**Background**

We survey harbours, pipelines and cable routes from small chartered ships, and we build our own field equipment. We need a towed underwater survey vehicle that carries a camera, lights and a depth finder just above the seabed. It will touch bottom, scrape the ship's side and be repaired on deck.

**Goals**

- Hold 2 to 4 m above the bottom at 1 to 2 m/s and correct its own roll, without winch work.
- Work at 50 m; pressure-test dry parts at 7.5 bar.
- Carry a further 5 kg instrument drawing 20 W, with four M6 screws on an 80 by 60 mm pattern.
- Stand unaided on deck and pass over 60 mm stones.
- Give access to the electronics with hand tools, leaving everything that bears the tow load in place.

**Constraints**

- Four vehicles a year.
- Van rack: 1,250 mm wide, 1,800 mm long, 800 mm high.
- At most 110 kg in air. In the sea it must sink by itself, weighing 10 to 25 kg.
- The ship supplies an 18 mm tow rope with a spliced eye, and a separate 15 mm cable for data and 150 W at 300 V DC. The cable must not tow.
- Rope pull: 2,450 N, from upright to level ahead and up to 30 degrees to either side.
- Recovery uses a two-legged sling. The front leg shares the tow point; the aft leg pulls 2,200 N.
- It may be dropped flat on the sea at 1.5 m/s.
- Salt water and sun; easily seen from deck.
- Cost aim: 30,000 euro a vehicle, and 4,000 euro for all dedicated tooling.
- The maker is a small metal and sheet-plastics job shop. One fitter assembles each vehicle, and no piece may need a matched metal mould.

The designer's answer:

## What the sea and the rope ask

Three loads set the structure: 2,450 N at the tow point, 2,200 N at the aft sling leg, and a flat drop. The drop puts about 25 N m on each control flap's shaft, which is about 390 N at the flap's middle, 64 mm behind the hinge.

Steady flying is gentler. A 362 by 186 mm flap at 20 degrees and 2 m/s carries about 85 N near its quarter chord, 17 mm behind the shaft: under 1.5 N m.

## Layout: a wet hull inside a cage

| Choice | Rejected option at the brief's limits | Chosen |
|---|---|---|
| Hull | Dry: it displaces well over 100 litres and must weigh as much to sink, so it misses 110 kg | Flooded skin round a small dry cylinder |
| Depth and roll | Thrusters: the trim moment below needs about 190 N m / 0.84 m = 226 N, far beyond 150 W | Two tail flaps |
| Forward tow pull | Arches alone: 2,450 N × 499 mm / 16 = 76 N m at each foot, 229 MPa in the tube; 316 yields at 205 | Wire stay to the keel |
| Flap drive | Gear motor straight on the shaft: 0.83 N m against 25 | Low-lead worm and linkage |
| Wings | Laminate on foam: lighter, but needs moulds and hand work | Solid polyethylene |

Two runners carry posts, side rails and four arches. The hull lies on a keel plate between the wings. The runners' outer edges set the width at 1,100 mm. A short tow link, 58 mm between its pins, keeps the height at 721 mm.

## Getting the pull into the frame

A 12.7 mm spine joins the crowns. The tow link swings from 75 degrees aft to 90 forward on a 15.9 mm sleeve in two polymer bushes, which see 2,450 / (2 × 6 × 15.9) = 13 MPa. This axis is passive: the rope turns it, so it needs no motor.

An M8 tie rod holds the spine to the keel 83 mm ahead of the tow pin. The second arch stands 135 mm behind the pin and is solid bar; the other three are tube with a 3 mm wall. Knees brace the three rear crowns.

The 5 mm stay slopes at 35 degrees to the keel's tail. Taking the whole level pull alone, it would carry 2,450 / cos 35 = 2,990 N, against a breaking load of 20 kN.

A round bail between the two rear arches takes the aft sling leg.

## Flaps meant to hold without power

Each flap turns on a 15.875 mm shaft in two wet polymer bushes. Its hinge is 29 mm behind the nose, so the flow centres a flap that has lost its drive.

- **Speed:** 150 rpm / 30 (worm) / 2 (linkage) = 2.5 rpm, or 15 degrees a second.
- **Torque:** the drive is rated at 5 N m, against under 1.5 needed. With the motor limited to 0.83 N m, a stall gives about 24 N m in fresh grease; 10 is assured in cold, worn grease.
- **Holding:** the worm's lead angle is 4.8 degrees, so it locks only if friction tops 0.08, which fresh grease barely gives. Shake it under load before release; if it creeps, the motors need brakes. The drop asks 25 / 2 = 12.5 N m at the crank, and the crank's bronze pin shears at 21.
- **Bearings:** at that limit the link pulls about 1,150 N, overhung from the gear case. Leverage and tooth load bring the outer 6202 to about 2.6 kN, against a static 3.75.
- **Travel:** 20 degrees each way. The keel's slots stop the levers at about 22.

## Dry room and buoyancy

The electronics sit in a tube of 197 mm outside diameter and 6.4 mm wall. At 7.5 bar its hoop stress is 0.75 × 197 / (2 × 6.4) = 12 MPa, and a long tube buckles at 2.2 × 69,000 × (6.4 / 197)³ = 5.2 MPa, seven times the test. The 13 mm caps see about 1.24 × 0.75 × (84 / 13)² = 39 MPa, perhaps thrice that beside a port, against a yield of 240. Each cap has two O-rings.

Six foam blocks hold 26 litres and lift 26 × 0.925 = 24 kg, high in the hull. The ballast is low on the runners.

## Materials and shop work

| Pieces | Material | Process | What it asks of the shape |
|---|---|---|---|
| Runners, spine, crossbar, levers, links | 316 | Laser; runners rolled, crossbar bent | Flat outlines, broken edges |
| Posts, rails, spars | 316 tube | Sawn, welded | Drains, crush sleeves at bolts |
| Arches | 316 | Bent | One 400 mm radius |
| Wings, tailplane, flaps | HDPE | Routed | Flat panels, steel sleeves under screws |
| Saddles and caps | HDPE | Routed | Barrel nuts for threads |
| Hull shells | ASA | Thermoformed | 3 degree draft, 4 mm wall |
| Keel | 6061-T6 | Laser, drilled | Everything on one flat plate |
| Tube, caps, lids, pods | 6061-T6 | Turned | Round seats and grooves |
| Gear cases | 6061-T6 | Milled | Each shaft's bearing seats bored from one side |
| Trim tab, shelves, tray | 5052-H32 | Laser, bent | Simple bends |
| Worm | C45 | Turned, hardened, ground | Separate journals |
| Foam | Closed-cell foam | Sawn | Straight bevels |

At four a year, two forming tools serve three shells: the upper shell and tail cover share one.

Motors, worm wheels, bearings, seals, connectors, camera and lamp modules and instruments are bought.

## Leads and plugs

The rope tows. The 15 mm cable is lashed to the arches and ends in a potted barrel on the spine. A 9 mm lead plugs in there and enters the hull on the starboard side of its nose. Wet leads meet at the cylinder's rear cap, where the 300 V connector has its own size. The angle sensors' lead runs in a groove in the tailplane.

## Assembly and deck service

1. Weld the frame, then fit ballast, wings and tailplane.
2. Build the keel with lower shell, saddles, drives and pods. Slide it in from the front.
3. Fit trim tab, stay, tie rod and flaps.
4. Clamp in the cylinder and plug in its leads.
5. Fit foam, upper shell, tail cover and front crossbar.
6. Fit the cable barrel and tow link.

Service unplugs the tow and transponder leads outside the hull and unties the second, then reverses steps 5 and 4. The upper shell has a slot that slides off the tie rod, and the foam shelves come out in halves.

## Check against the brief

| Target | Verdict |
|---|---|
| Van rack | Met: 1,100 wide, about 1,617 long, 721 high with the link upright |
| 110 kg in air | To be weighed: budget 83 kg; solid foils may bring it to about 94, or 99 with the instrument |
| 10 to 25 kg in the sea | To be tested: estimate 18 kg, at most 23 with the instrument |
| 50 m, 7.5 bar | To be tested; tube and cap stresses are low |
| Height and roll control at 1 to 2 m/s | To be tested |
| Tow and sling loads | To be tested: proof-load the frame before the first tow |
| Flat drop | To be tested: the crank's pin holds by the sum above, but the worm may creep and the plastic flap yield first; test both with 25 N m on the flap's shaft before use. Wings, tailplane and hull still need a sum |
| Instrument | Met: four M6 threads at 80 by 60 mm under the keel, 12 N on each, and a spare 20 W socket |
| 150 W | Met: two motors 37, lamps 40, instrument 20 and electronics about 17 make 114 W; about 130 with losses |
| Ship's rope and cable | Met while the rope holds: 28.5 mm between the link's cheeks, 17 mm barrel bore; the cable carries no tow. Missed once the tow parts: the ship then pulls on the cable |
| Stands unaided, 60 mm stones | Met: two flat runners; 70 mm under a flap at its lower stop |
| Touches bottom, scrapes the ship | To be tested: runners and arches touch first, but the cable lies outside the front arch to starboard and the transponder outside the rear arch to port, and both need guards |
| Service access | Met: stay, tie rod and tow link stay in place |
| Seen from deck, salt and sun | Yellow skin and foils; 316, anodised aluminium and zinc anodes. Life to be tested |
| Cost and tooling | Not costed: quotes must show 30,000 and 4,000 euro before release; flat foils, laser-cut plate and the shared forming tool serve them |
| No matched mould, one fitter | Met for moulds; fitting time to be tested |

Weak spots, open where I say so:

- The frame depends on spine, tie rod and stay together, and its margin under a 30 degree side lead is not settled. This stays open: the bending of arches and spine must be worked out, and whichever passes 205 MPa made thicker. The plastic tailplane joins keel and rails, so a flooded lift loads it too, and the frame's proof load must include it.
- At 2 m/s the sled's drag dips the nose with about 320 N m. Trim tab and weight return 130 and the flaps 16 a degree, more than half of it as lift on the tailplane ahead of them, so level flight uses (320 − 130) / 16 = 12 of their 20 degrees. The trials must show that the other 8 suffice for height and roll; if not, the trim tab must be bent further.
- If power fails, the flaps at best stay where they are, so a diving sled dives on. A reserve that raises them isn't in the model yet and has to be worked out.
- The front crossbar yields at about 240 N in mid-span. It fends off light knocks, and hard ones need a stiffer bar; it does not stop a snag at full pull.
- The runners' curled edges are filed by hand.

One need is missed, and I do not accept its hazard: a snag can load the rope until it or the frame parts and whips back at the deck. Before any vehicle is towed, the tow needs a weak link that holds 2,450 N, parts below the frame's proof load and bears no lift, a way to keep the ship's pull off the cable once it parts, and other means to recover the sled. The model has none of the three. Still to be worked out are the link's parting load, which waits for the frame's proof load; its place, since the sling's front leg shares the tow point; how the cable runs free or lets go; and where a recovery line is made fast.

design.py (build123d, millimetres) builds the pieces and their assembly, and ends with product, the parts list, where each made piece names the folder of its shop programs. Its other words: bodies: what moves as one, the first standing still; joins: how the copies of a body hold; joints: a tree, each at 0 in the pose drawn; loops: pins that close a linkage; couples: gears, screws, belts and cables; cables: drawn only; order: each copy with the way it comes from, and how far; show: about six seconds of the product at work; carries: the load of its use; yearly: how many are made in a year; spec: the ratings, loads, sizes and flows of such a product; drives: what moves each axis; tools: tool points with their payload. Part 1 of 4:

FILE: design.py
"""Towed underwater survey vehicle: a flooded yellow hull on a winged guard sled. x to port, y aft, z up from the runner soles."""
import functools
import math
from bisect import bisect
from itertools import accumulate

from build123d import *


SIDES = (1, -1)  # port, starboard
PITCH = {3: 0.5, 4: 0.7, 5: 0.8, 6: 1, 8: 1.25, 10: 1.5, 12: 1.75}  # ISO metric coarse threads
CORE = {3: 2.5, 4: 3.3, 5: 4.2, 6: 5, 8: 6.8, 10: 8.5, 12: 10.2}
CLEAR = {3: 3.4, 4: 4.5, 5: 5.5, 6: 6.6, 8: 9, 10: 11, 12: 13}
SUNK = {6: (13.44, 13.8, 4), 8: (17.92, 18.3, 5)}  # ISO 10642: head, countersink, key
LEAD_IN, M6_SINK_D, DRILL_POINT = 0.5, 11, 0.3  # a 118 degree point is so many diameters long
EDGE_BREAK = 0.3  # on the cut edges of spine, keel, soles, rails, lamp bar and front crossbar; end posts, tow cheeks, trim tab and blocks are tumbled
TIGHT = 0.04  # bushes, pins and seals are so much larger than their holes; spring pins and seals are sold 0.2 to 0.4 over

# ---------------------------------------------------------------- sled
RUNNER_X, RUNNER_W, RUNNER_T, RUNNER_TAIL, RUNNER_CORNER = 515, 70, 4.76, 1360, 12
CURL_Y, CURL_R, CURL_ANGLE, CURL_TIP, CURL_CORNER = -60, 52, 140, 99, 5
POST, POST_X, POST_TOP, POST_Y = 31.75, 500, 235, (0, 1314)
TUBE_WALL, TUBE_CORNER, DRAIN_D = 1.6, 3, 5  # the frame floods through its drain holes
RAIL_WALL = 2.4  # the arches' feet stand on the side rails, whose top bears 72 N m at each
SLEEVES, SLEEVE_PLAY, WELD_CHAMFER = {6: (9.525, 1.2), 8: (12.7, 1.6)}, 0.1, 1  # outside and wall of the sleeves that keep bolts from crushing the tubes
SLEEVE_HOLE = {bolt: round(d + SLEEVE_PLAY, 1) for bolt, (d, _) in SLEEVES.items()}
DECK_Z, LEG_Y, RAIL_FRONT = 118, (446, 880), 430
LEG_H, RAIL_L = DECK_Z - POST - RUNNER_T, POST_Y[1] - POST / 2 - RAIL_FRONT
SPAR, SPAR_L = 25.4, 2 * POST_X - POST
SPAR_Y = (LEG_Y[0], 640)
ROOT_BOLT_X, TIP_BOLT_X = 160, 455
ARCH_D, ARCH_WALL, ARCH_R, ARCH_FOOT, ARCH_TOP, CROWN_ANGLE = 15.875, 3, 400, 495, 617, 35
ARCH_SLOPE = (ARCH_FOOT - ARCH_R) / math.cos(math.radians(CROWN_ANGLE))  # the straight between crown and flank
FLANK_X, FLANK_Z = ARCH_FOOT - ARCH_R, ARCH_TOP - ARCH_R - ARCH_SLOPE * math.sin(math.radians(CROWN_ANGLE))
ARCH_Y = (POST_Y[0] + (POST + ARCH_D) / 2, 540, LEG_Y[1], POST_Y[1] - (POST + ARCH_D) / 2)
ARCH_DRAIN_Z = 15
KNEE_T, KNEE_REACH, KNEE_TOE, KNEE_SNIP = 4.76, 90, 4, 6  # under the three crowns that bear tow and lift; the second arch, next to the tow pin, is solid bar
BAR_Z, BAR_W, BAR_T, BAR_R, BAR_Y, BAR_EAR = 205, 20, 9.53, 18, -31, 16
REAR_SPAR_Z, REAR_BAR_Z, REAR_BAR_DRAIN_X = 190, 222, 440
HANGER, HANGER_X = 19.05, 75  # the keel's tail hangs under the rear spar, which so stands clear of the flaps
BALLAST_W, BALLAST_H, BALLAST_L, BALLAST_Y = 63.5, 57.15, 140, 98  # in aluminium the vehicle weighs 18 kg in the sea; steel blocks add 5 kg for fast towing
BALLAST_PITCH, BALLAST_TAP = 70, 14  # countersunk screws from the sole
PLATE_T, PLATE_FROM, PLATE_TO, PLATE_BOLTS = 4, 15, 48, (19, 44)  # angles up the arches' flank
PLATE_TAB, PLATE_BOLT_AT, PLATE_GAP = (26, 19, 3.04), 16, 4  # the plates are bolted to tabs, and the arches stay undrilled
PLATE_R, PLATE_L, PLATE_LAP = ARCH_R - PLATE_TAB[2] / 2 - PLATE_T, ARCH_Y[3] - ARCH_Y[2] - ARCH_D - 2 * PLATE_GAP, PLATE_BOLT_AT - PLATE_GAP
ANODE, ANODE_FLOOR, ANODE_Y = (28, 80, 14), 6.5, 790
PENCIL_D, PENCIL_L, PENCIL_STUD, PENCIL_TAP = 14, 22, 8, 10  # each drive and pod has an anode of its own, in a bare M6 thread

# ---------------------------------------------------------------- tow point, A0
SPINE_T, SPINE_BOTTOM, SPINE_LOW, SPINE_HIGH, SPINE_END = 12.7, 574, 608, 622, 18
TOW_Y, TOW_Z, TOW_BUSH, TOW_LAND = 405, 645, (16, 6, 24), 20  # the rope's eye round the thimble swings clear of the spine and its ear
BARREL_Y, BARREL_Z = ARCH_Y[1] + 40, 628
BAIL_Y, BAIL_D, BAIL_R, BAIL_LEG = 1020, 15.875, 32, 16  # round bar for the sling's aft leg, where the two rear arches share its load
SPINE_WINDOWS, SPINE_WINDOW = (765, 830, 935, 1020, 1105, 1170, 1235), (50, 20)
CHEEK_T, CHEEK_R, CHEEK_L, CHEEK_GAP, CHEEK_HOLE = 6.35, 18, 58, 28.5, 12.1  # the link is short, so that a side lead has little lever on the crowns
TOW_PIN, PIVOT_D, THIMBLE_D = (12, 40, 10, 16.4), 15.875, 26  # the pins' shoulders end inside the far cheek: the nuts clamp the cheeks on pivot sleeve and thimble
TOW_SHIM, TOW_PLAY, RECESS_D, RECESS_DEEP = (25, 35, 0.5), 0.3, 24.5, 1.8  # the spacers take a side lead on shims, which are picked to suit the plate and leave this play
TOW_SPACER_T = (CHEEK_GAP - SPINE_T - TOW_PLAY) / 2 - TOW_SHIM[2]
BARREL_D, BARREL_L, BARREL_FLATS, BARREL_BORE, BARREL_STUD, BARREL_RUN_OUT = 44, 85, 38, 17, 31, 5
BASE_T, BASE_THREAD, BASE_PITCH, BASE_THREAD_L, BASE_RELIEF = 7, 27, 1.5, 12, (24.6, 3)  # the barrel's screwed base
CHAMBER_D, POTTING_CONE, CONE_END_D = BASE_THREAD - 1.6, (42, 69), 19
OUTLET_AT, OUTLET_LEAN, OUTLET_THREAD_L = 32, 25, 8
LUG, TIE_L, TIE_HOLE = (28, 25.4, 12.7), 470, 14  # the tie rod hangs the keel on the spine, and takes a third of the load off the arches
TIE_AT, LUG_Z = (-(SPINE_T + LUG[0]) / 2, 322), SPINE_BOTTOM + 2
# A wire stay from the spine down to the keel's tail takes the forward pull off the arches. It passes behind the housing, and like the tie rod stays rigged through every service.
# The tie rod's nuts are run up without tension; the stay's is given one turn past slack, which is 140 N
STAY_Y, STAY_Z, STAY_SLOPE, STAY_D = 700, 566, 35, 5
STAY_PIN, FORK_D, FORK_GAP, FORK_THROAT, SWAGE, STAY_STUD = 8, 25, 14, 24, (9, 45), (60, 20)  # the stud's length, and how far it stands out of its block
STAY_HOLE, STAY_HOLE_Y, STAY_EAR = 32, 12.5, 13  # its hole lies so far behind the parting, and opens into it
STAY_BLOCK, STAY_RISE, STAY_SCREWS, STAY_TAP = (50.8, 62, 34.925), 24, [(x, -36) for x in (-16, 16)], 20

# ---------------------------------------------------------------- wings and flaps, A1 and A2
FOIL_T, FOIL_NOSE, FOIL_TAIL = 25.4, 12, 5
FOIL_Z, FOIL_HOLE, FOIL_SLEEVE = DECK_Z + FOIL_T / 2, 18.5, (15.875, 3)  # the bolts clamp on steel sleeves, round which the polyethylene can grow in the sun
WING_ROOT, WING_TIP, WING_CHORD, NOTCH_W = 130, 514, (425, 656, 706), 21  # leading edge, start of the taper, trailing edge
TAIL_T, TAIL_NOSE, TAIL_CHORD, TAIL_Y, TAIL_ROOT_X = 15.875, 6, (815, 1212), (835, 1000, 1165), 93  # the tailplane is screwed under the keel and on lugs of the rails
TAIL_NOTCH, TAIL_GROOVE = (156, 280, 15), (9.525, 5)  # room for what hangs under the keel, and a way for the angle sensors' lead
TAIL_LUG, TAIL_HOLE = (60, 19.05, FOIL_T - TAIL_T), 12
# The flaps trail the tailplane and are hinged at a sixth of their chord: the flow centres them, with 1.3 N m at 20 degrees and 2 m/s, and one whose shear pin has gone trails.
# A flat entry into the sea at 1.5 m/s puts 25 N m on the shaft
FLAP_Y, FLAP_ROOT, FLAP_CHORD, FLAP_RANGE = 1245, 112, (1216, 1280, 1402), 20
# At 2 m/s the sled's drag dips the nose with 320 N m. The trim tab and the vehicle's weight lift it with 130, the flaps with 16 a degree: it flies level with them about 12 degrees up
TRIM_T, TRIM_R, TRIM_FOOT, TRIM_L, TRIM_ANGLE = 3.04, 4, (-16, 24), 120, 25
BLOCK_L, BLOCK_W, BLOCK_BOLT, BLOCK_PITCH, BLOCK_SINK = 36, 63.5, 24, 44, 8
END_PLAY, TIP_PLAY, BUSH_FLANGE = 0.3, 1, 1
TIP_BLOCK_X, ROOT_BLOCK_X = POST_X - BLOCK_BOLT, 83
FLAP_TIP = TIP_BLOCK_X - BUSH_FLANGE - TIP_PLAY
SHAFT_D, SHAFT_FROM, SHAFT_TO, FLAP_BORE, FLAP_PINS, FLAP_PIN_D = 15.875, ROOT_BLOCK_X - 22, 500, 16, range(290, 441, 30), 5
SENSOR_D, SENSOR_L, MAGNET, MAGNET_DEEP, GLUE_GAP = 18, 12.5, (6, 2.5), 3.5, 0.1  # the sensor in the root block reads the flap's own shaft, whose magnet lies under epoxy
LEVER_X = ROOT_BLOCK_X + BUSH_FLANGE + END_PLAY
LEVER_T, LEVER_L, LEVER_HUB, LEVER_END, LEVER_BORE, PIN_L = 9.53, 50, 12.5, 8, 15.9, 24
SHEAR_PIN_D, SHEAR_NECK, SHEAR_PIN_L = 4, 2.5, 28  # in the crank; the necks let go at 21 N m, which is 42 at the flap in mid travel and 55 at its ends
SHEAR_RIDGES = 0.1  # the ridges beside the pin's three grooves keep it in; they are drawn as a round oversize
CRANK_L, CRANK_HUB = 25, 14
LINK_T, LINK_L, LINK_END, LINK_WAIST, LINK_EYE = 7.94, 215, 9, 12, 10
LINK_BUSH, LINK_BUSH_BORE = (8, 7.5, 15), 8.1  # reamed once pressed in: 0.13 of play on the pin, of which warmth and sea water take 0.07
LINK_X = LEVER_X + LEVER_T + END_PLAY + BUSH_FLANGE

# ---------------------------------------------------------------- keel and hull
KEEL_T, KEEL_HALF, KEEL_FRONT, KEEL_EAR, KEEL_Z = 7.94, 105, 255, 18, DECK_Z + FOIL_T
KEEL_WINDOWS = [(545, 130, 150), (1140, 130, 70)]  # y, width, length
LEVER_SLOT = (13, 38.5)  # its ends stop the lever at 22 degrees, well short of the linkage's dead centre
PAYLOAD_Y, PAYLOAD_PITCH = 705, (80, 60)  # four M6 threads under the keel for an instrument
SENSOR_WAY, SENSOR_WAY_D = (0, 954), 28  # the angle sensors' lead passes the keel here
SEAM_Z, SEAM_GAP, BELLY_Z, WALL, DRAFT = 315, 1.2, KEEL_Z + KEEL_T, 4, 3
FLOOR_Z = BELLY_Z + WALL
COVER_Y = 730  # the upper half is parted here, so that it slides out of the cage fore and aft
TIE_SLOT_W, SLOT_STRIP = 11.113, (18, 1.5, 1)  # the upper shell slides off the tie rod along a slot; a soft strip shuts it: its width, thickness and barb
NOSE_Y, NOSE_FULLNESS, STERN_Y, HULL_HALF = 70, 2.3, 1500, 186
HULL_ROWS = [  # y, half width, back, belly, fullness above and below the seam
    (310, HULL_HALF, 510, 145, 2.3, 3.3),
    (450, HULL_HALF, 520, 145, 2.3, 3.6),
    (800, HULL_HALF, 540, 145, 2.3, 4.0),
    (1080, HULL_HALF, 555, 145, 2.5, 4.0),
    (1200, 183, 560, 198, 2.7, 3.2),
    (1350, 176, 562, 260, 2.9, 2.6)]
SNOUT_Y, SNOUT_LONG, SNOUT_HALF, SNOUT_UP, SNOUT_DOWN, SNOUT_BLEND = 26, 104, 114, 128, 110, 32  # the dome in the middle of the nose
BROWS = [((84, 185, 466), (96, 150, 100), 16), ((0, 300, 505), (56, 330, 100), -8)]  # centre, reach, height: two bulges above it, the valley between them
RIBS, SPOTS, RIB_SPREAD = 96, 40, 2.5  # the ribs of the loft stand so much wider apart behind the nose
SLIT_X, SLIT_W, SLIT_H, NOSE_HOLE_Z, NOSE_HOLE_D = 68, 34, 9, 322, 7  # flood inlets in the nose
VENT_Y, VENT_D = (400, 700, 1000, 1300), 8  # air leaves along the back
FLOOD_HOLES, FLOOD_D, PORT_D = [(x, y) for x in (-32, 32) for y in (505, 585)], 50, 50
LINK_SLOT_X, LINK_SLOT_Y, LINK_SLOT_W = LINK_X + (LINK_T - BUSH_FLANGE) / 2, (1118, FLAP_Y + 6), 15.875  # the links leave through the rising belly
BOOT_AT, BOOT_HOLE, GROMMET_HOLE, GROMMET_BORE = (0, 126, 402), 28, 23, 6.4  # the grommets are slit, and a lead's plug passes their holes
STRIP_T, STRIP_HALF, STRIP_Y, STRIP_L, STRIP_LEAN = 14, 17, 705, 750, {1: 4, -1: 3}  # joins the shells from inside
STRIP_SCREWS, STRIP_ROW, STRIP_CROWN = [STRIP_Y + k * 110 for k in range(-3, 4)], 9, {1: 0.1, -1: 0}
STRIP_INSERT, INSERT_SINK = (8, 10), 0.3  # steel threads for the seam screws

# ---------------------------------------------------------------- electronics housing
AXIS_Z, TUBE_Y, TUBE_L = 272, 354, 440
TUBE_D, TUBE_BORE, SEAT_D, SEAT_L, COLLAR_D, COLLAR_L, RAMP_L = 197, 184.15, 188, 28, 214, 20, 12  # the seats clean up 1.9 a side from the tube's raw bore
CAP_T, SPIGOT_L, SPIGOT_D, CAP_POCKET, CAP_CIRCLE, CAP_TAP = 13, 24, 187.9, 168, 201, 14
CAP_ANGLES, JACK_ANGLES = (0, 65, 115, 180, 240, 300), (90, 210, 330)  # a cap fits one way only, and three of its screws draw it off again in the jacking threads
CAP_ANODE_R, CAP_ANODE_ANGLE, CAP_ANODE_TAP, CAP_STAR = 89, 32, 9, (5.3, 10, 1)  # serrated washers bond the tube and both caps to the earth and to the front cap's anode
CAP_CORD, CAP_GROOVE_W, CAP_GROOVE_D, CAP_GROOVES = 3.5, 4.8, 182.4, (7.5, 16.5)
SOCKET_D, SOCKET_PITCH, SOCKET_CORE, SOCKET_BODY, PLUG_D = 11.11, 1.27, 9.9, 15.5, 22  # 7/16-20 UNF ports of the bulkhead connectors; each has a key position of its own
POWER_D, POWER_CORE, POWER_BODY, POWER_PLUG_D = 12.7, 11.5, 20, 26  # 1/2-20 UNF ports of the 300 V connectors, whose plugs fit no other socket
SOCKETS = {"tow": (-22, 72), "payload": (22, 72),  # 20 of finger room on both sides of each plug
           **{name: (x, up) for up, names in ((34, ("camera", "starboard drive", "port drive", "transponder")), (-4, ("starboard lamp", "angles", "altimeter", "port lamp")))
              for x, name in zip((-63, -21, 21, 63), names)}}
CAP_PORTS = {"depth": (25, -63), "vacuum": (-25, -63)}
CAP_Y = TUBE_Y + TUBE_L
DOWEL_Y, DOWEL, DOWEL_HOLE = CAP_Y - COLLAR_L / 2, (6, 28), (6.3, 7.5)  # from the keel into the rear collar: the inclinometer keeps its zero
TRAY_T, TRAY_R, TRAY_W, TRAY_L, TRAY_TOP, TRAY_LIP, TRAY_FOOT = 3.04, 4, 130, 394, -15, 34, 90
TRAY_SCREWS, TRAY_TAP = [(x, -38) for x in (-45, 45)], 7.5
EARTH_AT, CAP_EARTH_AT, LUG_T, LUG_L, LUG_BARREL, STAR_T = (0, -26), (0, 15), 0.8, 19, 4.4, 0.9
BOARD, BOARD_Y, BOARD_HOLES, STANDOFF_H, STANDOFF_FLATS = (120, 150, 1.6), -119, (108, 138), 12, 5.5
HEADERS = {"starboard lamp": (-48, 58), "starboard drive": (-16, 58), "port drive": (16, 58), "port lamp": (48, 58), "altimeter": (27, 45), "transponder": (48, 45),
           "angles": (-35, 45), "payload": (38, 69), "depth": (48, 32), "supply": (-40, -66), "modem": (-18, -66), "video": (0, -66), "compass": (18, -66), "leak": (40, -66)}
HEADER_H = 9.8
MODULES = {"converter": (-124, (61, 117, 13), (51, 107)), "modem": (-235, (90, 50, 18), (80, 40)), "video": (-305, (90, 64, 22), (80, 54)),
           "compass": (-365, (36, 26, 10), (28, 18))}  # y on the tray, size, screw pattern
SADDLE_T, SADDLE_FOOT, SADDLE_HALF, SADDLE_KNEE, SADDLE_GAP = 19.05, 90, 140, 60, 1
SADDLE_Y = (TUBE_Y + COLLAR_L + RAMP_L + SADDLE_T / 2, CAP_Y - COLLAR_L - RAMP_L - SADDLE_T / 2)
SADDLE_BOLT_X, CLAMP_BOLT_X, CLAMP_EAR, CLAMP_NECK, CLAMP_TOP = 70, 125, 23, 113, 85
BARREL_NUTS, BARREL_NUT_L = {8: (12, 20, 32), 6: (10, 14, 24)}, 16  # by thread: the nut's diameter, its depth under the plate's edge, the depth of the screw's hole
SHELF_Z, SHELF_T, SHELF_R, SHELF_HALF, SHELF_RIM, SHELF_FROM, SHELF_TO, SHELF_SCREW_X = 388, 3.04, 4, 151, 20, 384, 1255, 65
SHELF_WINDOWS, SHELF_CORNER = [(84, 270, 74, 110), (76, 560, 100, 250), (76, 905, 100, 190), (76, 1125, 100, 200)], 20  # x, y, width, length
FOAM_GAP, TONGUE_GAP = 6, 28  # shelf and foam come out in two halves, one on each side of stay and tie rod
FOAM = {"nose": (185, 199, [(TONGUE_GAP, 0), (141, 0), (125, 40), (98, 79), (TONGUE_GAP, 82)]),
        "front": (408, 332, [(FOAM_GAP, 0), (146, 0), (146, 36), (112, 79), (68, 104), (FOAM_GAP, 104)]),
        "rear": (764, 486, [(FOAM_GAP, 0), (146, 0), (146, 48), (110, 98), (62, 127), (FOAM_GAP, 127)])}  # y, length, section; closed-cell PVC of 100 kg a cubic metre
TONGUE_FROM, TONGUE_HALF = FOAM["nose"][0], FOAM["nose"][2][1][0]
STRAP_Y, STRAP_W, STRAP_T = {"nose": (200, 355), "front": (470, 680), "rear": (800, 1160)}, 12, 1.2

# ---------------------------------------------------------------- flap drive; x along the output shaft, y toward the worm
DRIVE_X, DRIVE_Y, DRIVE_Z = 48, FLAP_Y - LINK_L, FOIL_Z + LEVER_L + CRANK_L
MODULE, TEETH, PRESSURE, BACKLASH, WORM_PITCH_D, WHEEL_W = 1.5, 30, 20, 0.15, 18, 12
WHEEL_BORE, WHEEL_HUB, WHEEL_L, WHEEL_TIP = 15.03, 28, 24, 2  # the wheel is throated and bears along a line: 135 MPa at the rated load, 295 at a stall
HELIX = math.degrees(math.asin(MODULE / WORM_PITCH_D))  # under 5 degrees: the worm holds the flap without a brake
WHEEL_PITCH_D = MODULE * TEETH / math.cos(math.radians(HELIX))
WORM_Y, WORM_LEAD = (WHEEL_PITCH_D + WORM_PITCH_D) / 2, math.pi * WHEEL_PITCH_D / TEETH
WORM_D, WORM_ROOT, WORM_HALF, WORM_NECK, WORM_COLLAR = WORM_PITCH_D + 2 * MODULE, WORM_PITCH_D - 2.5 * MODULE, 14, 14, 20
WORM_TIP = WORM_LEAD / 2 - 2.5 * MODULE * math.tan(math.radians(PRESSURE))
# At the shear pin's limit the link puts 2.6 kN on the 6202 (static rating 3.75) and 140 MPa into the shaft; the worm's 930 N of thrust goes into two opposed angular-contact bearings
BEARINGS = {"6202": (15, 35, 11, 21.4), "6002": (15, 32, 9, 20.4), "71801": (12, 21, 5, 14.9), "708": (8, 22, 7, 12.5)}  # bore, outside, width, inner ring
SEATS = {name: outside + 0.01 for name, (_, outside, *_) in BEARINGS.items()}  # H7: the outer rings slide, so no fitting force passes the balls
JOURNALS = {name: bore + 0.005 for name, (bore, *_) in BEARINGS.items()}  # k5
CASE_HALF, CASE_FRONT, CASE_REAR, CASE_TOP, CASE_BOTTOM = 34, -39, 62.6, 44, FLOOR_Z - DRIVE_Z
CAVITY_D, CAVITY_END, WEB_D, SEAL_D, SEAL_W, SEAL_DEEP = 56, 7, 25, 30, 7, 14.3
WORM_BORE, WORM_FOOT, FOOT_LEAD_IN, RELIEF_D, RELIEF_DEEP = 23, -22, 0.3, 16, 1.5
FILL_X, CASE_ANODE_Y = -3, -24  # a port for the leak test and for 30 g of synthetic worm gear grease
MOUNT_D, MOUNT_T, MOUNT_Z = 46, 9, 35
MOTOR_D, MOTOR_L, MOTOR_BOSS, MOTOR_CIRCLE, MOTOR_SHAFT, MOTOR_OUT, HEAD_POCKET = 36, 70, 22, 28, 8, 20, (5.8, 3.5)
SET_SCREW_Z, MOTOR_PLUG, MOTOR_SOCKET = 29, (14, 6, 11), (0, -11, MOTOR_L - 4)  # the lead's tail is plugged in before the can is lowered, and coils up under its roof
WORM_SHIM, SHIM_PLAY = 0.5, 0.05  # shims are picked to leave each shaft this end play
CAN_D, CAN_BORE, CAN_DEEP, CAN_ROOF, FLANGE_D, FLANGE_T, FLANGE_PITCH, FLANGE_TAP = 49, 43, 84, 9, 75, 6, 46.5, 11
FLANGE_STAR = (4.3, 8, STAR_T)  # serrated washers bond lid and can to the case and its anode
CORD, GROOVE_W, GROOVE_DEEP, CAN_RING, LID_RING = 2.5, 3.3, 1.9, 50, 52
LID_SPIGOT, LID_GROOVE_AT, LID_RELIEF_D = 13, 6, 26
CASE_FEET, CASE_TAP = [(x, y) for x in (-20, 20) for y in (-29, 53)], 15
OUTPUT_D, OUTPUT_COLLAR, KEY, KEYWAY_SHAFT, KEYWAY_HUB = 15, 18.5, (5, 22), 3, 9.8  # key DIN 6885 A 5 x 5: 42 MPa on the hub at a stall, 74 when the pin shears
HUB_END, KEY_AT = WHEEL_W / 2 - WHEEL_L, (WHEEL_W - WHEEL_L) / 2
SEAL_LAND = 14.95  # ground, and under the bearing's bore, which passes it without a mark
OUTPUT_FROM, OUTPUT_TO = LID_SPIGOT - CASE_HALF - BEARINGS["6002"][2], LEVER_X + LEVER_T - DRIVE_X

# ---------------------------------------------------------------- lamp and camera pods
POD_D, POD_L, POD_AT, POD_TOE, POD_DIP = 85, 66, (206, 283, 187), 35, 45  # beams of 90 degrees cover the camera's patch of the bottom
POD_BORE, POD_FLOOR, POD_THREAD, POD_PITCH, POD_THREAD_L, POD_RELIEF, POD_RELIEF_D, POD_RING = 56, 16, 78, 1.5, 12, 3, 75.6, 62
POD_SCREW_X, POD_TAP, INSERT_SCREW_Y, INSERT_TAP, PAD_T, POD_ANODE_Y = 26, 10.5, 22, 8, 0.5, 31
LAMP_H, LAMP_GAP, PORT_TAP = 25, 1.5, 14  # a lamp's body is bored only so deep that its lenses stand close behind the window
LAMP_FLOOR = POD_L - LAMP_GAP - LAMP_H - PAD_T
WINDOW_D, WINDOW_T, BEZEL_LIP, BEZEL_SKIRT, BEZEL_THREAD_L, BEZEL_EDGE = 75, 10, 5, 14, 16, 4  # the bare thread is packed with marine anti-seize paste
SPANNER_CIRCLE, SPANNER_HOLE = 69, (4, 3)  # for a pin spanner
TAB_W, TAB_OVER, TAB_HOLE = 72, 22, PLUG_D + 2
LAMP_BAR_T, LAMP_BAR_R, LAMP_BAR_REAR, HEAD_ROOM = 6.35, 8, 420, 16
LAMP_BAR_SCREWS = [(side * x, y) for side in SIDES for x, y in ((92, 374), (40, 408))]
CAMERA_AT, CAMERA_DIP = (0, 192, 264), 60
BRACKET_T, BRACKET_R, BRACKET_Y, BRACKET_TOE, BRACKET_SCREWS = 3.42, 5, 262, 306, [(x, 291) for x in (-22, 22)]
ALTIMETER_Y, ALTIMETER_D, ALTIMETER_H, ALTIMETER_FLANGE = 905, 40, 60, 68
ALTIMETER_SCREWS = [(27 * math.sin(math.radians(a)), ALTIMETER_Y + 27 * math.cos(math.radians(a))) for a in (60, 180, 300)]
TRANSPONDER_D, TRANSPONDER_L, TRANSPONDER_PLUG_AT = 24, 100, 52
TOW_CABLE_D, TOW_LEAD_D, WET_LEAD_D, ROPE_D = 15, 9, 6, 18
HARNESS_Y, HARNESS = 650, {"tow": (145, TOW_LEAD_D), "camera": (128, WET_LEAD_D), "port lamp": (-10, WET_LEAD_D), "starboard lamp": (190, WET_LEAD_D)}  # where a tie holds each lead on the housing

UP, DOWN = (Align.CENTER, Align.CENTER, Align.MIN), (Align.CENTER, Align.CENTER, Align.MAX)


# ---------------------------------------------------------------- features
def sin(degrees):
    return math.sin(math.radians(degrees))


def cos(degrees):
    return math.cos(math.radians(degrees))


def facing(origin, way):
    return Location(Plane(origin, z_dir=way))


def grid(across, along):
    return [(a * across / 2, b * along / 2) for a in (-1, 1) for b in (-1, 1)]


def circle_of(d, count, start=0):
    return [(d / 2 * cos(start + 360 * k / count), d / 2 * sin(start + 360 * k / count)) for k in range(count)]


def pilot_depth(d, depth):
    return depth + math.ceil(4 * PITCH[d]) / 2


def pocket(d, depth):
    Cylinder(d / 2, depth, align=DOWN, mode=Mode.SUBTRACT)


def seat(d, depth, lead_in=LEAD_IN):
    """A bore with a lead-in at its mouth."""
    pocket(d, depth)
    Cone(d / 2, d / 2 + lead_in, lead_in, align=DOWN, mode=Mode.SUBTRACT)


def countersunk(d, depth):
    seat(CLEAR[d], depth, (SUNK[d][1] - CLEAR[d]) / 2)


def drilled(d, depth):
    """A blind hole that ends in the drill's point."""
    pocket(d, depth)
    with Locations((0, 0, -depth)):
        Cone(0, d / 2, DRILL_POINT * d, align=DOWN, mode=Mode.SUBTRACT)


def tapped(d, depth):
    """A blind thread, and the drilled hole that runs on under it."""
    pocket(d, depth)
    pocket(CORE[d], pilot_depth(d, depth))


def ring_groove(middle_d, width, depth):
    with Locations((0, 0, -depth)):
        add(tube(middle_d - width, middle_d + width, depth), mode=Mode.SUBTRACT)


def outline(points, plane=Plane.XY):
    with BuildSketch(plane) as sketch:
        with BuildLine():
            Polyline(*points, close=True)
        make_face()
    return sketch.sketch


def half_section(*runs):
    """The section of a round piece, from runs of (diameter, z)."""
    return outline([(d / 2, z) for run in runs for d, z in run], Plane.XZ)


def bent_section(points, thickness, radius, plane):
    """Sheet of one thickness along a centre line, with round bends."""
    with BuildSketch(plane) as sketch:
        with BuildLine():
            FilletPolyline(*points, radius=radius + thickness / 2)
        trace(line_width=thickness)
    return sketch.sketch


def tube(bore, outside, length):
    with BuildPart() as part:
        Cylinder(outside / 2, length, align=UP)
        Hole(bore / 2)
    return part.part


def sleeve(bore, outside, length):
    """Outside and inside of a turned sleeve with broken edges."""
    c = LEAD_IN
    return [(outside - 2 * c, 0), (outside, c), (outside, length - c), (outside - 2 * c, length)], [(bore + 2 * c, length), (bore, length - c), (bore, 0)]


def box_section(size, plane=Plane.XY, wall=TUBE_WALL):
    with BuildSketch(plane) as sketch:
        RectangleRounded(size, size, TUBE_CORNER)
        RectangleRounded(size - 2 * wall, size - 2 * wall, TUBE_CORNER - wall, mode=Mode.SUBTRACT)
    return sketch.sketch


def arm_outline(hub, end, length):
    """Two round ends on the y axis, joined by their tangents."""
    lean = math.degrees(math.asin((hub - end) / length))
    a, b = (hub * cos(lean), hub * sin(lean)), (end * cos(lean), length + end * sin(lean))
    with BuildSketch() as sketch:
        with BuildLine():
            Line(a, b)
            ThreePointArc(b, (0, length + end), (-b[0], b[1]))
            Line((-b[0], b[1]), (-a[0], a[1]))
            ThreePointArc((-a[0], a[1]), (0, -hub), a)
        make_face()
    return sketch.sketch


# ---------------------------------------------------------------- sled
BALLAST_SCREWS = [BALLAST_Y + way * BALLAST_PITCH / 2 for way in (-1, 1)]
RAIL_HOLES = (ANODE_Y, FLAP_Y - BLOCK_PITCH / 2, FLAP_Y + BLOCK_PITCH / 2)
SPAR_HOLES = [side * x for side in SIDES for x in (ROOT_BOLT_X, TIP_BOLT_X)]


def sleeve_hole(bolt, across):
    """Through a tube, with a weld chamfer in each wall: the bead is dressed flush."""
    with Locations(Pos(0, 0, across / 2), Rot(180, 0, 0) * Pos(0, 0, across / 2)):
        seat(SLEEVE_HOLE[bolt], across / 2, WELD_CHAMFER)


def make_runner():
    with BuildPart() as runner:
        with BuildSketch(Plane.YZ):
            with BuildLine():
                sole = Line((RUNNER_TAIL, RUNNER_T / 2), (CURL_Y, RUNNER_T / 2))
                curl = JernArc(sole @ 1, sole % 1, CURL_R + RUNNER_T / 2, -CURL_ANGLE)
                PolarLine(curl @ 1, CURL_TIP, direction=curl % 1)
            trace(line_width=RUNNER_T)
        extrude(amount=RUNNER_W / 2, both=True)
        fillet(runner.edges().filter_by(Axis.Z).group_by(Axis.Y)[-1], RUNNER_CORNER)
        fillet([e for e in runner.edges() if abs(e.length - RUNNER_T) < 0.01 and e.center().Z > 2 * (CURL_R + RUNNER_T)], CURL_CORNER)
        with Locations(*[facing((0, y, 0), (0, 0, -1)) for y in BALLAST_SCREWS]):
            countersunk(6, RUNNER_T)
    return runner.part


def make_end_post():
    with BuildPart() as post:
        extrude(box_section(POST), POST_TOP - RUNNER_T)
        with Locations(Plane.YZ * Pos(0, BAR_Z - RUNNER_T)):
            sleeve_hole(8, POST)
        with Locations(Plane.YZ * Pos(0, POST / 2)):
            Hole(DRAIN_D / 2)
    return post.part


def make_rail_post():
    with BuildPart() as post:
        extrude(box_section(POST), LEG_H)
        with Locations(Plane.YZ * Pos(0, POST / 2)):
            Hole(DRAIN_D / 2)
    return post.part


def make_side_rail():
    with BuildPart() as rail:
        extrude(box_section(POST, Plane.XZ, RAIL_WALL), -RAIL_L)
        with Locations(*[(0, y - RAIL_FRONT) for y in RAIL_HOLES]):
            sleeve_hole(6, POST)
    return rail.part


def make_rear_spar():
    with BuildPart() as spar:
        extrude(box_section(SPAR, Plane.YZ), SPAR_L / 2, both=True)
        with Locations(Plane.XZ):
            Hole(DRAIN_D / 2)
    return spar.part


def make_spar():
    with BuildPart() as spar:
        add(make_rear_spar())
        with Locations(*[(x, 0) for x in SPAR_HOLES]):
            sleeve_hole(8, SPAR)
    return spar.part


def make_hanger():
    with BuildPart() as hanger:
        Box(HANGER, HANGER, REAR_SPAR_Z - SPAR / 2 - BELLY_Z - TRIM_T, align=UP)
        Hole(8 / 2)
    return hanger.part


def make_tail_lug():
    """Its thread lies on the origin, and its far end on the rail."""
    length, width, thick = TAIL_LUG
    with BuildPart() as lug:
        with Locations((-width / 2, 0)):
            Box(length, width, thick, align=(Align.MIN, Align.CENTER, Align.MIN))
        Hole(6 / 2)
    return lug.part


def crush_sleeve(bolt, length):
    d, wall = SLEEVES[bolt]
    return tube(d - 2 * wall, d, length)


def make_post_sleeve():
    return crush_sleeve(8, POST)


def make_rail_sleeve():
    return crush_sleeve(6, POST)


def make_spar_sleeve():
    return crush_sleeve(8, SPAR)


def make_rear_crossbar():
    with BuildPart() as bar:
        with BuildSketch(Plane.YZ):
            Circle(ARCH_D / 2)
            Circle(ARCH_D / 2 - TUBE_WALL, mode=Mode.SUBTRACT)
        extrude(amount=SPAR_L / 2, both=True)
        with Locations(*[(side * REAR_BAR_DRAIN_X, 0) for side in SIDES]):
            pocket(DRAIN_D, ARCH_D / 2)
    return bar.part


def on_flank(side, angle, radius, y=0):
    """A place on an arch's flank: z points outward, x along the vehicle."""
    return Location(Plane((side * (FLANK_X + radius * cos(angle)), y, FLANK_Z + radius * sin(angle)), x_dir=(0, 1, 0), z_dir=(side * cos(angle), 0, sin(angle))))


def arch_line():
    with BuildLine(Plane.XZ) as centre:
        run = Line((ARCH_FOOT, DECK_Z), (ARCH_FOOT, FLANK_Z))
        for angle, straight in ((90 - CROWN_ANGLE, ARCH_SLOPE), (2 * CROWN_ANGLE, ARCH_SLOPE), (90 - CROWN_ANGLE, FLANK_Z - DECK_Z)):
            run = JernArc(run @ 1, run % 1, ARCH_R, angle)
            run = PolarLine(run @ 1, straight, direction=run % 1)
    return centre.wire()


def make_arch():
    path = arch_line()
    with BuildPart() as arch:
        with BuildSketch(Plane.XY.offset(DECK_Z)), Locations((ARCH_FOOT, 0)):
            Circle(ARCH_D / 2)
            Circle(ARCH_D / 2 - ARCH_WALL, mode=Mode.SUBTRACT)
        sweep(path=path)
        with Locations(*[facing((side * (ARCH_FOOT + ARCH_D / 2), 0, DECK_Z + ARCH_DRAIN_Z), (side, 0, 0)) for side in SIDES]):
            pocket(DRAIN_D, ARCH_D / 2)
    return arch.part


def make_tow_arch():
    path = arch_line()
    with BuildPart() as arch:
        with BuildSketch(Plane.XY.offset(DECK_Z)), Locations((ARCH_FOOT, 0)):
            Circle(ARCH_D / 2)
        sweep(path=path)
    return arch.part


def make_knee():
    """Between the spine's side and an arch's underside; x runs outboard, y up. The snipped corner clears the crown's weld."""
    def under(x):
        return x, ARCH_TOP - ARCH_R + math.sqrt((ARCH_R - ARCH_D / 2) ** 2 - x ** 2)
    heel, root, toe = SPINE_T / 2, under(SPINE_T / 2 + KNEE_SNIP), under(KNEE_REACH)
    with BuildPart() as knee:
        with BuildSketch():
            with BuildLine():
                Polyline(root, (heel, root[1] - KNEE_SNIP), (heel, SPINE_BOTTOM), (toe[0], toe[1] - KNEE_TOE), toe)
                ThreePointArc(toe, under(KNEE_REACH / 2), root)
            make_face()
        extrude(amount=KNEE_T, dir=(0, 0, 1))
    return knee.part


def make_plate_tab():
    with BuildPart() as tab:
        Box(*PLATE_TAB, align=(Align.MIN, Align.CENTER, Align.MIN))
        fillet(tab.edges().filter_by(Axis.Z).group_by(Axis.X)[-1], 5)
        with Locations((PLATE_BOLT_AT, 0)):
            Hole(CLEAR[5] / 2)
    return tab.part


BAR_LINE = [(side * (POST_X + (POST + BAR_T) / 2), y) for side in (-1, 1) for y in (BAR_Y - BAR_T / 2, BAR_EAR)[::side]]


def make_front_crossbar():
    with BuildPart() as bar:
        extrude(bent_section(BAR_LINE, BAR_T, BAR_R, Plane.XY), BAR_W / 2, both=True)
        with Locations(Plane.YZ):
            Hole(CLEAR[8] / 2)
    return bar.part


def make_ballast_block():
    with BuildPart() as block:
        Box(BALLAST_W, BALLAST_L, BALLAST_H, align=UP)
        with Locations(*[facing((0, y - BALLAST_Y, 0), (0, 0, -1)) for y in BALLAST_SCREWS]):
            tapped(6, BALLAST_TAP)
    return block.part


def make_side_plate():
    """A rear fin, rolled to the flank of the arches; its axis is y."""
    half = (PLATE_TO - PLATE_FROM) / 2
    with BuildPart() as plate:
        with BuildSketch(Plane.XZ):
            with BuildLine():
                CenterArc((0, PLATE_R + PLATE_T), PLATE_R + PLATE_T / 2, -90 - half, 2 * half)
            trace(line_width=PLATE_T)
        extrude(amount=PLATE_L / 2, both=True)
        for angle in PLATE_BOLTS:
            turn = angle - PLATE_FROM - half
            with Locations(*[Pos(0, way * (PLATE_L / 2 - PLATE_LAP), PLATE_R + PLATE_T) * Rot(0, turn, 0) * Pos(0, 0, PLATE_T - PLATE_R) for way in (-1, 1)]):
                pocket(CLEAR[5], 3 * PLATE_T)
    return plate.part


# ---------------------------------------------------------------- tow point
STAY_L = (STAY_Z - BELLY_Z - STAY_RISE) / sin(STAY_SLOPE)  # from the pin to the block's aft face
STAY = Location(Plane((0, STAY_Y, STAY_Z), x_dir=(1, 0, 0), z_dir=(0, cos(STAY_SLOPE), -sin(STAY_SLOPE))))  # z runs down the stay
STAY_FOOT = Pos(0, STAY_Y + STAY_L * cos(STAY_SLOPE), BELLY_Z)
STAY_MOUTH = facing((0, 0, STAY_RISE), (0, cos(STAY_SLOPE), -sin(STAY_SLOPE)))


def make_spine():
    """Ties the four arches together and carries the ears for tow pin, cable barrel and stay; x runs aft, y up."""
    front, rear, notch = ARCH_Y[0] - SPINE_END, ARCH_Y[3] + SPINE_END, ARCH_D + 0.2
    boss, ear, foot = BARREL_Z + TOW_LAND, STAY_Z - STAY_EAR, TOW_LAND + 10
    with BuildPart() as spine:
        with BuildSketch() as shape:
            Polygon((front, SPINE_BOTTOM + 16), (front + 260, SPINE_BOTTOM), (STAY_Y - 50, SPINE_BOTTOM), (STAY_Y - 10, ear), (STAY_Y + 10, ear), (STAY_Y + 20, SPINE_BOTTOM),
                    (rear, SPINE_BOTTOM), (rear, ARCH_TOP), (BARREL_Y + 50, ARCH_TOP), (BARREL_Y + 18, boss), (BARREL_Y - 18, boss), (BARREL_Y - 25, SPINE_HIGH),
                    (TOW_Y + foot, SPINE_HIGH), (TOW_Y + TOW_LAND, TOW_Z + TOW_LAND), (TOW_Y - TOW_LAND, TOW_Z + TOW_LAND), (TOW_Y - foot, SPINE_LOW),
                    (front + 60, SPINE_LOW), (front + 40, ARCH_TOP), (front, ARCH_TOP), align=None)
            fillet([v for v in shape.vertices() if v.Y > TOW_Z + TOW_LAND - 1], TOW_LAND)
            fillet([v for v in shape.vertices() if v.Y < TOW_Z or v.X > TOW_Y + foot], 8)
            with Locations(*[(y, ARCH_TOP + 30) for y in ARCH_Y]):
                SlotCenterToCenter(60, notch, rotation=90, mode=Mode.SUBTRACT)
            with Locations(*[(y, (SPINE_BOTTOM + ARCH_TOP) / 2) for y in SPINE_WINDOWS]):
                SlotOverall(*SPINE_WINDOW, mode=Mode.SUBTRACT)
        extrude(amount=SPINE_T)
        with Locations((TOW_Y, TOW_Z, SPINE_T), facing((TOW_Y, TOW_Z, 0), (0, 0, -1))):
            seat(TOW_BUSH[0] + 2, SPINE_T)
        with Locations((BARREL_Y, BARREL_Z)):
            Hole(CLEAR[12] / 2)
        with Locations((STAY_Y, STAY_Z)):
            Hole((STAY_PIN + 0.1) / 2)
    return spine.part


def make_lifting_bail():
    with BuildPart() as bail:
        with BuildLine(Plane.YZ) as centre:
            leg = Line((BAIL_R, 0), (BAIL_R, BAIL_LEG))
            bow = JernArc(leg @ 1, leg % 1, BAIL_R, 180)
            PolarLine(bow @ 1, BAIL_LEG, direction=bow % 1)
        with BuildSketch(), Locations((0, BAIL_R)):
            Circle(BAIL_D / 2)
        sweep(path=centre.wire())
    return bail.part


def make_stay_block():
    """Its aft face stands square to the stay, whose nut bears on it."""
    width, length, height = STAY_BLOCK
    lean = sin(STAY_SLOPE) / cos(STAY_SLOPE)
    with BuildPart() as block:
        extrude(outline([(-length, 0), (-STAY_RISE * lean, 0), ((height - STAY_RISE) * lean, height), (-length, height)], Plane.YZ), width / 2, both=True)
        with Locations(STAY_MOUTH):
            pocket(CLEAR[8], length)
        with Locations(*[facing((x, y, 0), (0, 0, -1)) for x, y in STAY_SCREWS]):
            tapped(8, STAY_TAP)
    return block.part


def make_tie_lug():
    with BuildPart() as lug:
        Box(*LUG, align=UP)
        Hole(CLEAR[8] / 2)
    return lug.part


def make_tow_cheek():
    with BuildPart() as cheek:
        extrude(arm_outline(CHEEK_R, CHEEK_R, CHEEK_L), CHEEK_T)
        with Locations((0, 0), (0, CHEEK_L)):
            Hole(CHEEK_HOLE / 2)
    return cheek.part


THIMBLE, PIVOT_SLEEVE = (sleeve(CHEEK_HOLE, d, CHEEK_GAP) for d in (THIMBLE_D, PIVOT_D))
SPACER_BORE = 16.2
TOW_SPACER = sleeve(SPACER_BORE, 2 * CHEEK_R, TOW_SPACER_T)[0], [(RECESS_D, TOW_SPACER_T), (RECESS_D, TOW_SPACER_T - RECESS_DEEP), (SPACER_BORE, TOW_SPACER_T - RECESS_DEEP), (SPACER_BORE, 0)]
BASE_STUD = [(10, -BARREL_STUD), (12, 1 - BARREL_STUD), (12, 0), (BARREL_D - 2, 0), (BARREL_D, 1)]
BASE_PLUG = [(BARREL_D, BASE_T), (BASE_THREAD, BASE_T), (BASE_THREAD, BASE_T + BASE_THREAD_L - 1), (BASE_THREAD - 2, BASE_T + BASE_THREAD_L)]
BARREL_NOSE = [(BARREL_D, BARREL_L - 24), (BARREL_D - 18, BARREL_L)]
BARREL_THREAD_END = BASE_T + BASE_THREAD_L + 2.5

BARREL_CONE = [(CHAMBER_D, POTTING_CONE[0]), (CONE_END_D, POTTING_CONE[1])]
OUTLET = facing((BARREL_FLATS / 2, 0, OUTLET_AT), (1, 0, 0))


def make_thimble():
    with BuildPart() as thimble:
        revolve(half_section(*THIMBLE), Axis.Z)
    return thimble.part


def make_pivot_sleeve():
    with BuildPart() as pivot:
        revolve(half_section(*PIVOT_SLEEVE), Axis.Z)
    return pivot.part


def make_tow_spacer():
    with BuildPart() as spacer:
        revolve(half_section(*TOW_SPACER), Axis.Z)
    return spacer.part


def make_termination_barrel():
    """The cable's steel braid is spread and potted in the cone; its cores end on the outlet in the chamber, which is filled before the base goes in."""
    inside = [(BARREL_BORE, BARREL_L), (BARREL_BORE, POTTING_CONE[1]), *BARREL_CONE[::-1], (CHAMBER_D, BARREL_THREAD_END), (BASE_THREAD, BARREL_THREAD_END), (BASE_THREAD, BASE_T)]
    with BuildPart() as barrel:
        revolve(half_section([(BARREL_D, BASE_T)], BARREL_NOSE, inside), Axis.Z)
        Box(BARREL_FLATS, 2 * BARREL_D, BARREL_L, align=UP, mode=Mode.INTERSECT)
        with Locations(OUTLET):
            pocket(POWER_D, BARREL_FLATS / 2)
    return barrel.part


def make_barrel_base():
    with BuildPart() as base:
        revolve(half_section([(0, -BARREL_STUD)], BASE_STUD, BASE_PLUG, [(0, BASE_T + BASE_THREAD_L)]), Axis.Z)
        with Locations((0, 0, BASE_T)):
            add(tube(BASE_RELIEF[0], BARREL_D, BASE_RELIEF[1]), mode=Mode.SUBTRACT)
    return base.part


# ---------------------------------------------------------------- wings, flaps and linkage
def foil_section(chord, origin):
    nose, taper, tail = (y - origin for y in chord)
    with BuildSketch(Plane.YZ) as sketch:
        Polygon((nose, -FOIL_T / 2), (taper, -FOIL_T / 2), (tail, -FOIL_TAIL / 2), (tail, FOIL_TAIL / 2), (taper, FOIL_T / 2), (nose, FOIL_T / 2), align=None)
        fillet(sketch.vertices().group_by(Axis.X)[0], FOIL_NOSE)
    return sketch.sketch


WING_HOLES = [(x - WING_ROOT, y - WING_CHORD[0]) for x in (ROOT_BOLT_X, TIP_BOLT_X) for y in SPAR_Y]
WING_NOTCH = (ARCH_FOOT - WING_ROOT, ARCH_Y[1] - WING_CHORD[0])
TAIL_TIPS, TAIL_ROOTS = ([(side * x, y) for side in SIDES for y in TAIL_Y] for x in (TIP_BOLT_X, TAIL_ROOT_X))
TAIL_L, TAIL_HOLES = TAIL_CHORD[1] - TAIL_CHORD[0], [(x, y - TAIL_CHORD[0]) for x, y in TAIL_TIPS + TAIL_ROOTS]
TRIM_LINE = [(TRIM_FOOT[0], TRIM_T / 2), (TRIM_FOOT[1], TRIM_T / 2), (TRIM_FOOT[1] + TRIM_L * cos(TRIM_ANGLE), TRIM_T / 2 + TRIM_L * sin(TRIM_ANGLE))]


def wing_notch():
    """The second arch passes here."""
    with BuildSketch() as notch, Locations((WING_NOTCH[0] + NOTCH_W, WING_NOTCH[1])):
        SlotCenterToCenter(2 * NOTCH_W, NOTCH_W)
    return notch.sketch


def make_wing():
    with BuildPart() as wing:
        extrude(foil_section(WING_CHORD, WING_CHORD[0]), WING_TIP - WING_ROOT, dir=(1, 0, 0))
        extrude(wing_notch(), FOIL_T, both=True, mode=Mode.SUBTRACT)
        with Locations(*WING_HOLES):
            Hole(FOIL_HOLE / 2)
    return wing.part


def tail_notch():
    width, depth, corner = TAIL_NOTCH
    with BuildSketch() as notch:
        RectangleRounded(width, 2 * depth, corner)
    return notch.sketch


def make_foil_sleeve():
    d, wall = FOIL_SLEEVE
    return tube(d - 2 * wall, d, FOIL_T)


def make_tail_sleeve():
    return crush_sleeve(6, TAIL_T)


def make_tailplane():
    """One panel from rail to rail, with a round nose; the flaps continue its square trailing edge."""
    width, depth = TAIL_GROOVE
    with BuildPart() as tail:
        Box(2 * FLAP_TIP, TAIL_L, TAIL_T, align=(Align.CENTER, Align.MIN, Align.CENTER))
        fillet(tail.edges().filter_by(Axis.X).group_by(Axis.Y)[0], TAIL_NOSE)
        extrude(tail_notch(), TAIL_T, both=True, mode=Mode.SUBTRACT)
        with Locations((0, TAIL_L, TAIL_T / 2)):
            Box(width, 2 * TAIL_L, depth, align=DOWN, mode=Mode.SUBTRACT)
        with Locations(*TAIL_HOLES):
            Hole(TAIL_HOLE / 2)
    return tail.part


def make_trim_tab():
    """Clamped between keel and hangers; it is bent to suit in the towing trials."""
    with BuildPart() as tab:
        extrude(bent_section(TRIM_LINE, TRIM_T, TRIM_R, Plane.YZ), KEEL_HALF, both=True)
        with Locations(*[(side * HANGER_X, 0) for side in SIDES]):
            Hole(CLEAR[8] / 2)
    return tab.part


def make_flap():
    with BuildPart() as flap:
        extrude(foil_section(FLAP_CHORD, FLAP_Y), FLAP_TIP - FLAP_ROOT, dir=(1, 0, 0))
        with Locations(Plane.YZ):
            Hole(FLAP_BORE / 2)
        with Locations(*[(x - FLAP_ROOT, 0) for x in FLAP_PINS]):
            Hole(FLAP_PIN_D / 2)
    return flap.part


def make_flap_shaft():
    with BuildPart() as shaft:
        with BuildSketch(Plane.YZ):
            Circle(SHAFT_D / 2)
        extrude(amount=SHAFT_TO - SHAFT_FROM)
        chamfer(shaft.edges().filter_by(GeomType.CIRCLE), 2 * LEAD_IN)
        with Locations(*[(x - SHAFT_FROM, 0) for x in FLAP_PINS]):
            Hole(FLAP_PIN_D / 2)
        with Locations(Plane.XZ * Pos(LEVER_X + LEVER_T / 2 - SHAFT_FROM, 0)):
            Hole(FLAP_PIN_D / 2)
        with Locations(facing((0, 0, 0), (-1, 0, 0))):
            seat(MAGNET[0] + GLUE_GAP, MAGNET_DEEP)
    return shaft.part


def make_bearing_block():
    """The bush's flange lies on z = 0; the screw heads sink into the +y face."""
    with BuildPart() as block:
        Box(BLOCK_W, FOIL_T, BLOCK_L, align=DOWN)
        seat(FLAP_BORE + 2, BLOCK_L)
        with Locations(*[facing((way * BLOCK_PITCH / 2, FOIL_T / 2, -BLOCK_BOLT), (0, 1, 0)) for way in (-1, 1)]):
            CounterBoreHole(CLEAR[6] / 2, M6_SINK_D / 2, BLOCK_SINK)
    return block.part


def pinned_arm(hub, length, bore, pin):
    with BuildPart() as arm:
        extrude(arm_outline(hub, LEVER_END, length), LEVER_T)
        with Locations((0, 0, LEVER_T)):
            seat(bore, LEVER_T)
        with Locations((0, length)):
            Hole(6 / 2)
        with Locations(Plane.YZ * Pos(0, LEVER_T / 2)):
            Hole(pin / 2)
    return arm.part


def make_lever():
    return pinned_arm(LEVER_HUB, LEVER_L, LEVER_BORE, FLAP_PIN_D)


def make_crank():
    return pinned_arm(CRANK_HUB, CRANK_L, OUTPUT_D, SHEAR_PIN_D)


def make_link():
    with BuildPart() as link:
        with BuildSketch():
            Rectangle(LINK_L, LINK_WAIST)
            with GridLocations(LINK_L, 0, 2, 1):
                Circle(LINK_END)
        extrude(amount=LINK_T)
        fillet([e for e in link.edges().filter_by(Axis.Z) if abs(abs(e.center().Y) - LINK_WAIST / 2) < 0.01], LINK_WAIST / 2)
        with Locations((0, 0, LINK_T)), GridLocations(LINK_L, 0, 2, 1):
            seat(LINK_EYE, LINK_T)
    return link.part


# ---------------------------------------------------------------- hull skin
def stations():
    """Rows from nose to stern, closer in the nose, on curves that pass through HULL_ROWS and close in a dome at each end."""
    def dome(row, tip, power=2):
        y, half, back, belly, *full = row
        return [(tip + (y - tip) * (1 - (1 - f ** power) ** (1 / power)), half * f, SEAM_Z + (back - SEAM_Z) * f, SEAM_Z + (belly - SEAM_Z) * f, *(2 + (n - 2) * f for n in full))
                for f in (0.08, 0.2, 0.3, 0.4, 0.5, 0.6, 0.7, 0.8, 0.87, 0.93, 0.97, 0.99)]
    rows = dome(HULL_ROWS[0], NOSE_Y, NOSE_FULLNESS) + HULL_ROWS + dome(HULL_ROWS[-1], STERN_Y)[::-1]
    steps = [math.hypot(b[0] - a[0], max(abs(v - u) for u, v in zip(a[1:4], b[1:4]))) for a, b in zip(rows, rows[1:])]
    rates = [[(v - u) / h for u, v in zip(a, b)] for a, b, h in zip(rows, rows[1:], steps)]
    slopes = [rates[0], *([2 * p * q / (p + q) if p * q > 0 else 0 for p, q in zip(a, b)] for a, b in zip(rates, rates[1:])), rates[-1]]
    marks = list(accumulate((1 + (RIB_SPREAD - 1) * min(max(i / 12 - 2.2, 0), 1) for i in range(RIBS - 1)), initial=0))
    out = []
    for mark in marks:
        s, k = mark * sum(steps) / marks[-1], 0
        while k < len(steps) - 1 and s > steps[k]:
            s, k = s - steps[k], k + 1
        t, h = s / steps[k], steps[k]
        out.append([(1 + 2 * t) * (1 - t) ** 2 * a + t * (1 - t) ** 2 * h * p + t * t * (3 - 2 * t) * b + t * t * (t - 1) * h * q
                    for a, b, p, q in zip(rows[k], rows[k + 1], slopes[k], slopes[k + 1])])
    return out


def rib(y, half, high, power):
    """Evenly spaced points of a half section, from rim to rim."""
    lean = math.tan(math.radians(DRAFT)) * abs(high)
    turns = [k * math.pi / 400 for k in range(401)]
    rise = [math.sin(t) ** (2 / power) if 0 < k < 400 else 0 for k, t in enumerate(turns)]
    fine = [Vector((half - lean * r) * math.copysign(abs(math.cos(t)) ** (2 / power), math.cos(t)), y, SEAM_Z + high * r) for t, r in zip(turns, rise)]
    run = [0, *accumulate((b - a).length for a, b in zip(fine, fine[1:]))]
    spots = [(bisect(run, s := run[-1] * k / SPOTS) - 1, s) for k in range(1, SPOTS)]
    return [fine[0], *(fine[i] + (fine[i + 1] - fine[i]) * ((s - run[i]) / (run[i + 1] - run[i])) for i, s in spots), fine[-1]]


def shifted(ribs, side, by):
    """The ribs with each point moved outward, square to the skin, by by(point). The rim stays in the seam and the end ribs flat."""
    out = []
    for i, row in enumerate(ribs):
        ahead, behind, new = ribs[max(i - 1, 0)], ribs[min(i + 1, RIBS - 1)], []
        for j, p in enumerate(row):
            across = row[min(j + 1, SPOTS)] - row[max(j - 1, 0)]
            q = p + (behind[j] - ahead[j]).cross(across).normalized() * side * by(p)
            new.append(Vector(q.X, q.Y, SEAM_Z) if j in (0, SPOTS) else q)
        out.append([Vector(q.X, new[0].Y, q.Z) for q in new] if i in (0, RIBS - 1) else new)
    return out


def hump(*spans):
    return max(1 - sum(s * s for s in spans), 0) ** 2


@functools.cache
def hull_ribs(side):
    """The outside of the upper (1) or lower (-1) shell."""
    def snout(p):
        reach = math.hypot(p.X / SNOUT_HALF, (p.Z - SEAM_Z) / (SNOUT_UP if side > 0 else SNOUT_DOWN))
        depth = reach ** 2 / 2 + reach ** 6 / 3
        proud = p.Y - SNOUT_Y - SNOUT_LONG * depth if p.Y < HULL_ROWS[0][0] else -SNOUT_BLEND
        return Vector(0, -max(proud, 0) - max(SNOUT_BLEND - abs(proud), 0) ** 3 / (6 * SNOUT_BLEND ** 2), 0)

    def brows(p):
        return sum(high * hump((x - cx) / a, (p.Y - cy) / b, (p.Z - cz) / c) for (cx, cy, cz), (a, b, c), high in BROWS for x in ((p.X, -p.X) if cx else (p.X,)))
    ribs = [rib(y, half, (back if side > 0 else belly) - SEAM_Z, full[side < 0]) for y, half, back, belly, *full in stations()]
    return shifted([[p + snout(p) for p in row] for row in ribs], side, brows)


def inner_ribs(side):
    outer = hull_ribs(side)
    nose, *middle, stern = shifted(outer, side, lambda p: -WALL)
    return [[Vector(p.X, outer[0][0].Y + WALL, p.Z) for p in nose], *middle, [Vector(p.X, outer[-1][0].Y - WALL, p.Z) for p in stern]]


def curve(row):
    return Edge.make_spline(row, parameters=list(range(len(row))))


@functools.cache
def hull_body(side, inset=0):
    """Half of the hull as a solid; with inset, the room inside it, which runs on past the seam."""
    ribs = [[row[0] * 2 - row[1], *row, row[-1] * 2 - row[-2]] for row in (inner_ribs if inset else hull_ribs)(side)]
    with BuildPart() as body:
        add(Solid.make_loft([Wire([curve(row), Edge.make_line(row[-1], row[0])]) for row in ribs]))
        if not inset:
            split(bisect_by=Plane.XY.offset(SEAM_Z + side * SEAM_GAP / 2), keep=Keep.TOP if side > 0 else Keep.BOTTOM)
        if side < 0:
            split(bisect_by=Plane.XY.offset(BELLY_Z + inset), keep=Keep.TOP)
    return body.part


@functools.cache
def on_skin(start, way):
    """Where a line from inside the hull leaves the skin: a place whose z points square out of it."""
    ray = Axis(start, way)
    hits = [hit for side in SIDES for hit in hull_body(side).faces().sort_by(SortBy.AREA)[-1].find_intersection_points(ray)]
    point, normal = max(hits, key=lambda hit: (hit[0] - ray.position).dot(ray.direction))
    return facing(point, normal if normal.dot(ray.direction) > 0 else -normal)


def outboard(side, x, y, z):
    """A place whose x points outboard."""
    return Pos(side * x, y, z) * Rot(0, 0, 90 - 90 * side)


def pod_place(at, toe, dip):
    """The middle of a pod's rear face: z along its line of sight, x level."""
    return Location(Plane(at, x_dir=(cos(toe), -sin(toe), 0), z_dir=(-sin(toe) * cos(dip), -cos(toe) * cos(dip), -sin(dip))))


def strip_screw(half, y):
    """A screw's place on the seam strip's face, for the upper (1) or lower (-1) shell."""
    lean = STRIP_LEAN[half]
    return facing((-STRIP_ROW * sin(lean), y - STRIP_Y, half * STRIP_ROW * cos(lean)), (cos(lean), 0, half * sin(lean)))


DRIVES = [outboard(side, DRIVE_X, DRIVE_Y, DRIVE_Z) for side in SIDES]
LAMPS = [pod_place((side * POD_AT[0], *POD_AT[1:]), side * POD_TOE, POD_DIP) for side in SIDES]
CAMERA = pod_place(CAMERA_AT, 0, CAMERA_DIP)
STRIPS = [outboard(side, HULL_HALF - WALL, STRIP_Y, SEAM_Z) for side in SIDES]
SEAM_SCREWS = {half: [strip * strip_screw(half, y) * Pos(0, 0, WALL + STRIP_CROWN[half]) for strip in STRIPS for y in STRIP_SCREWS] for half in SIDES}
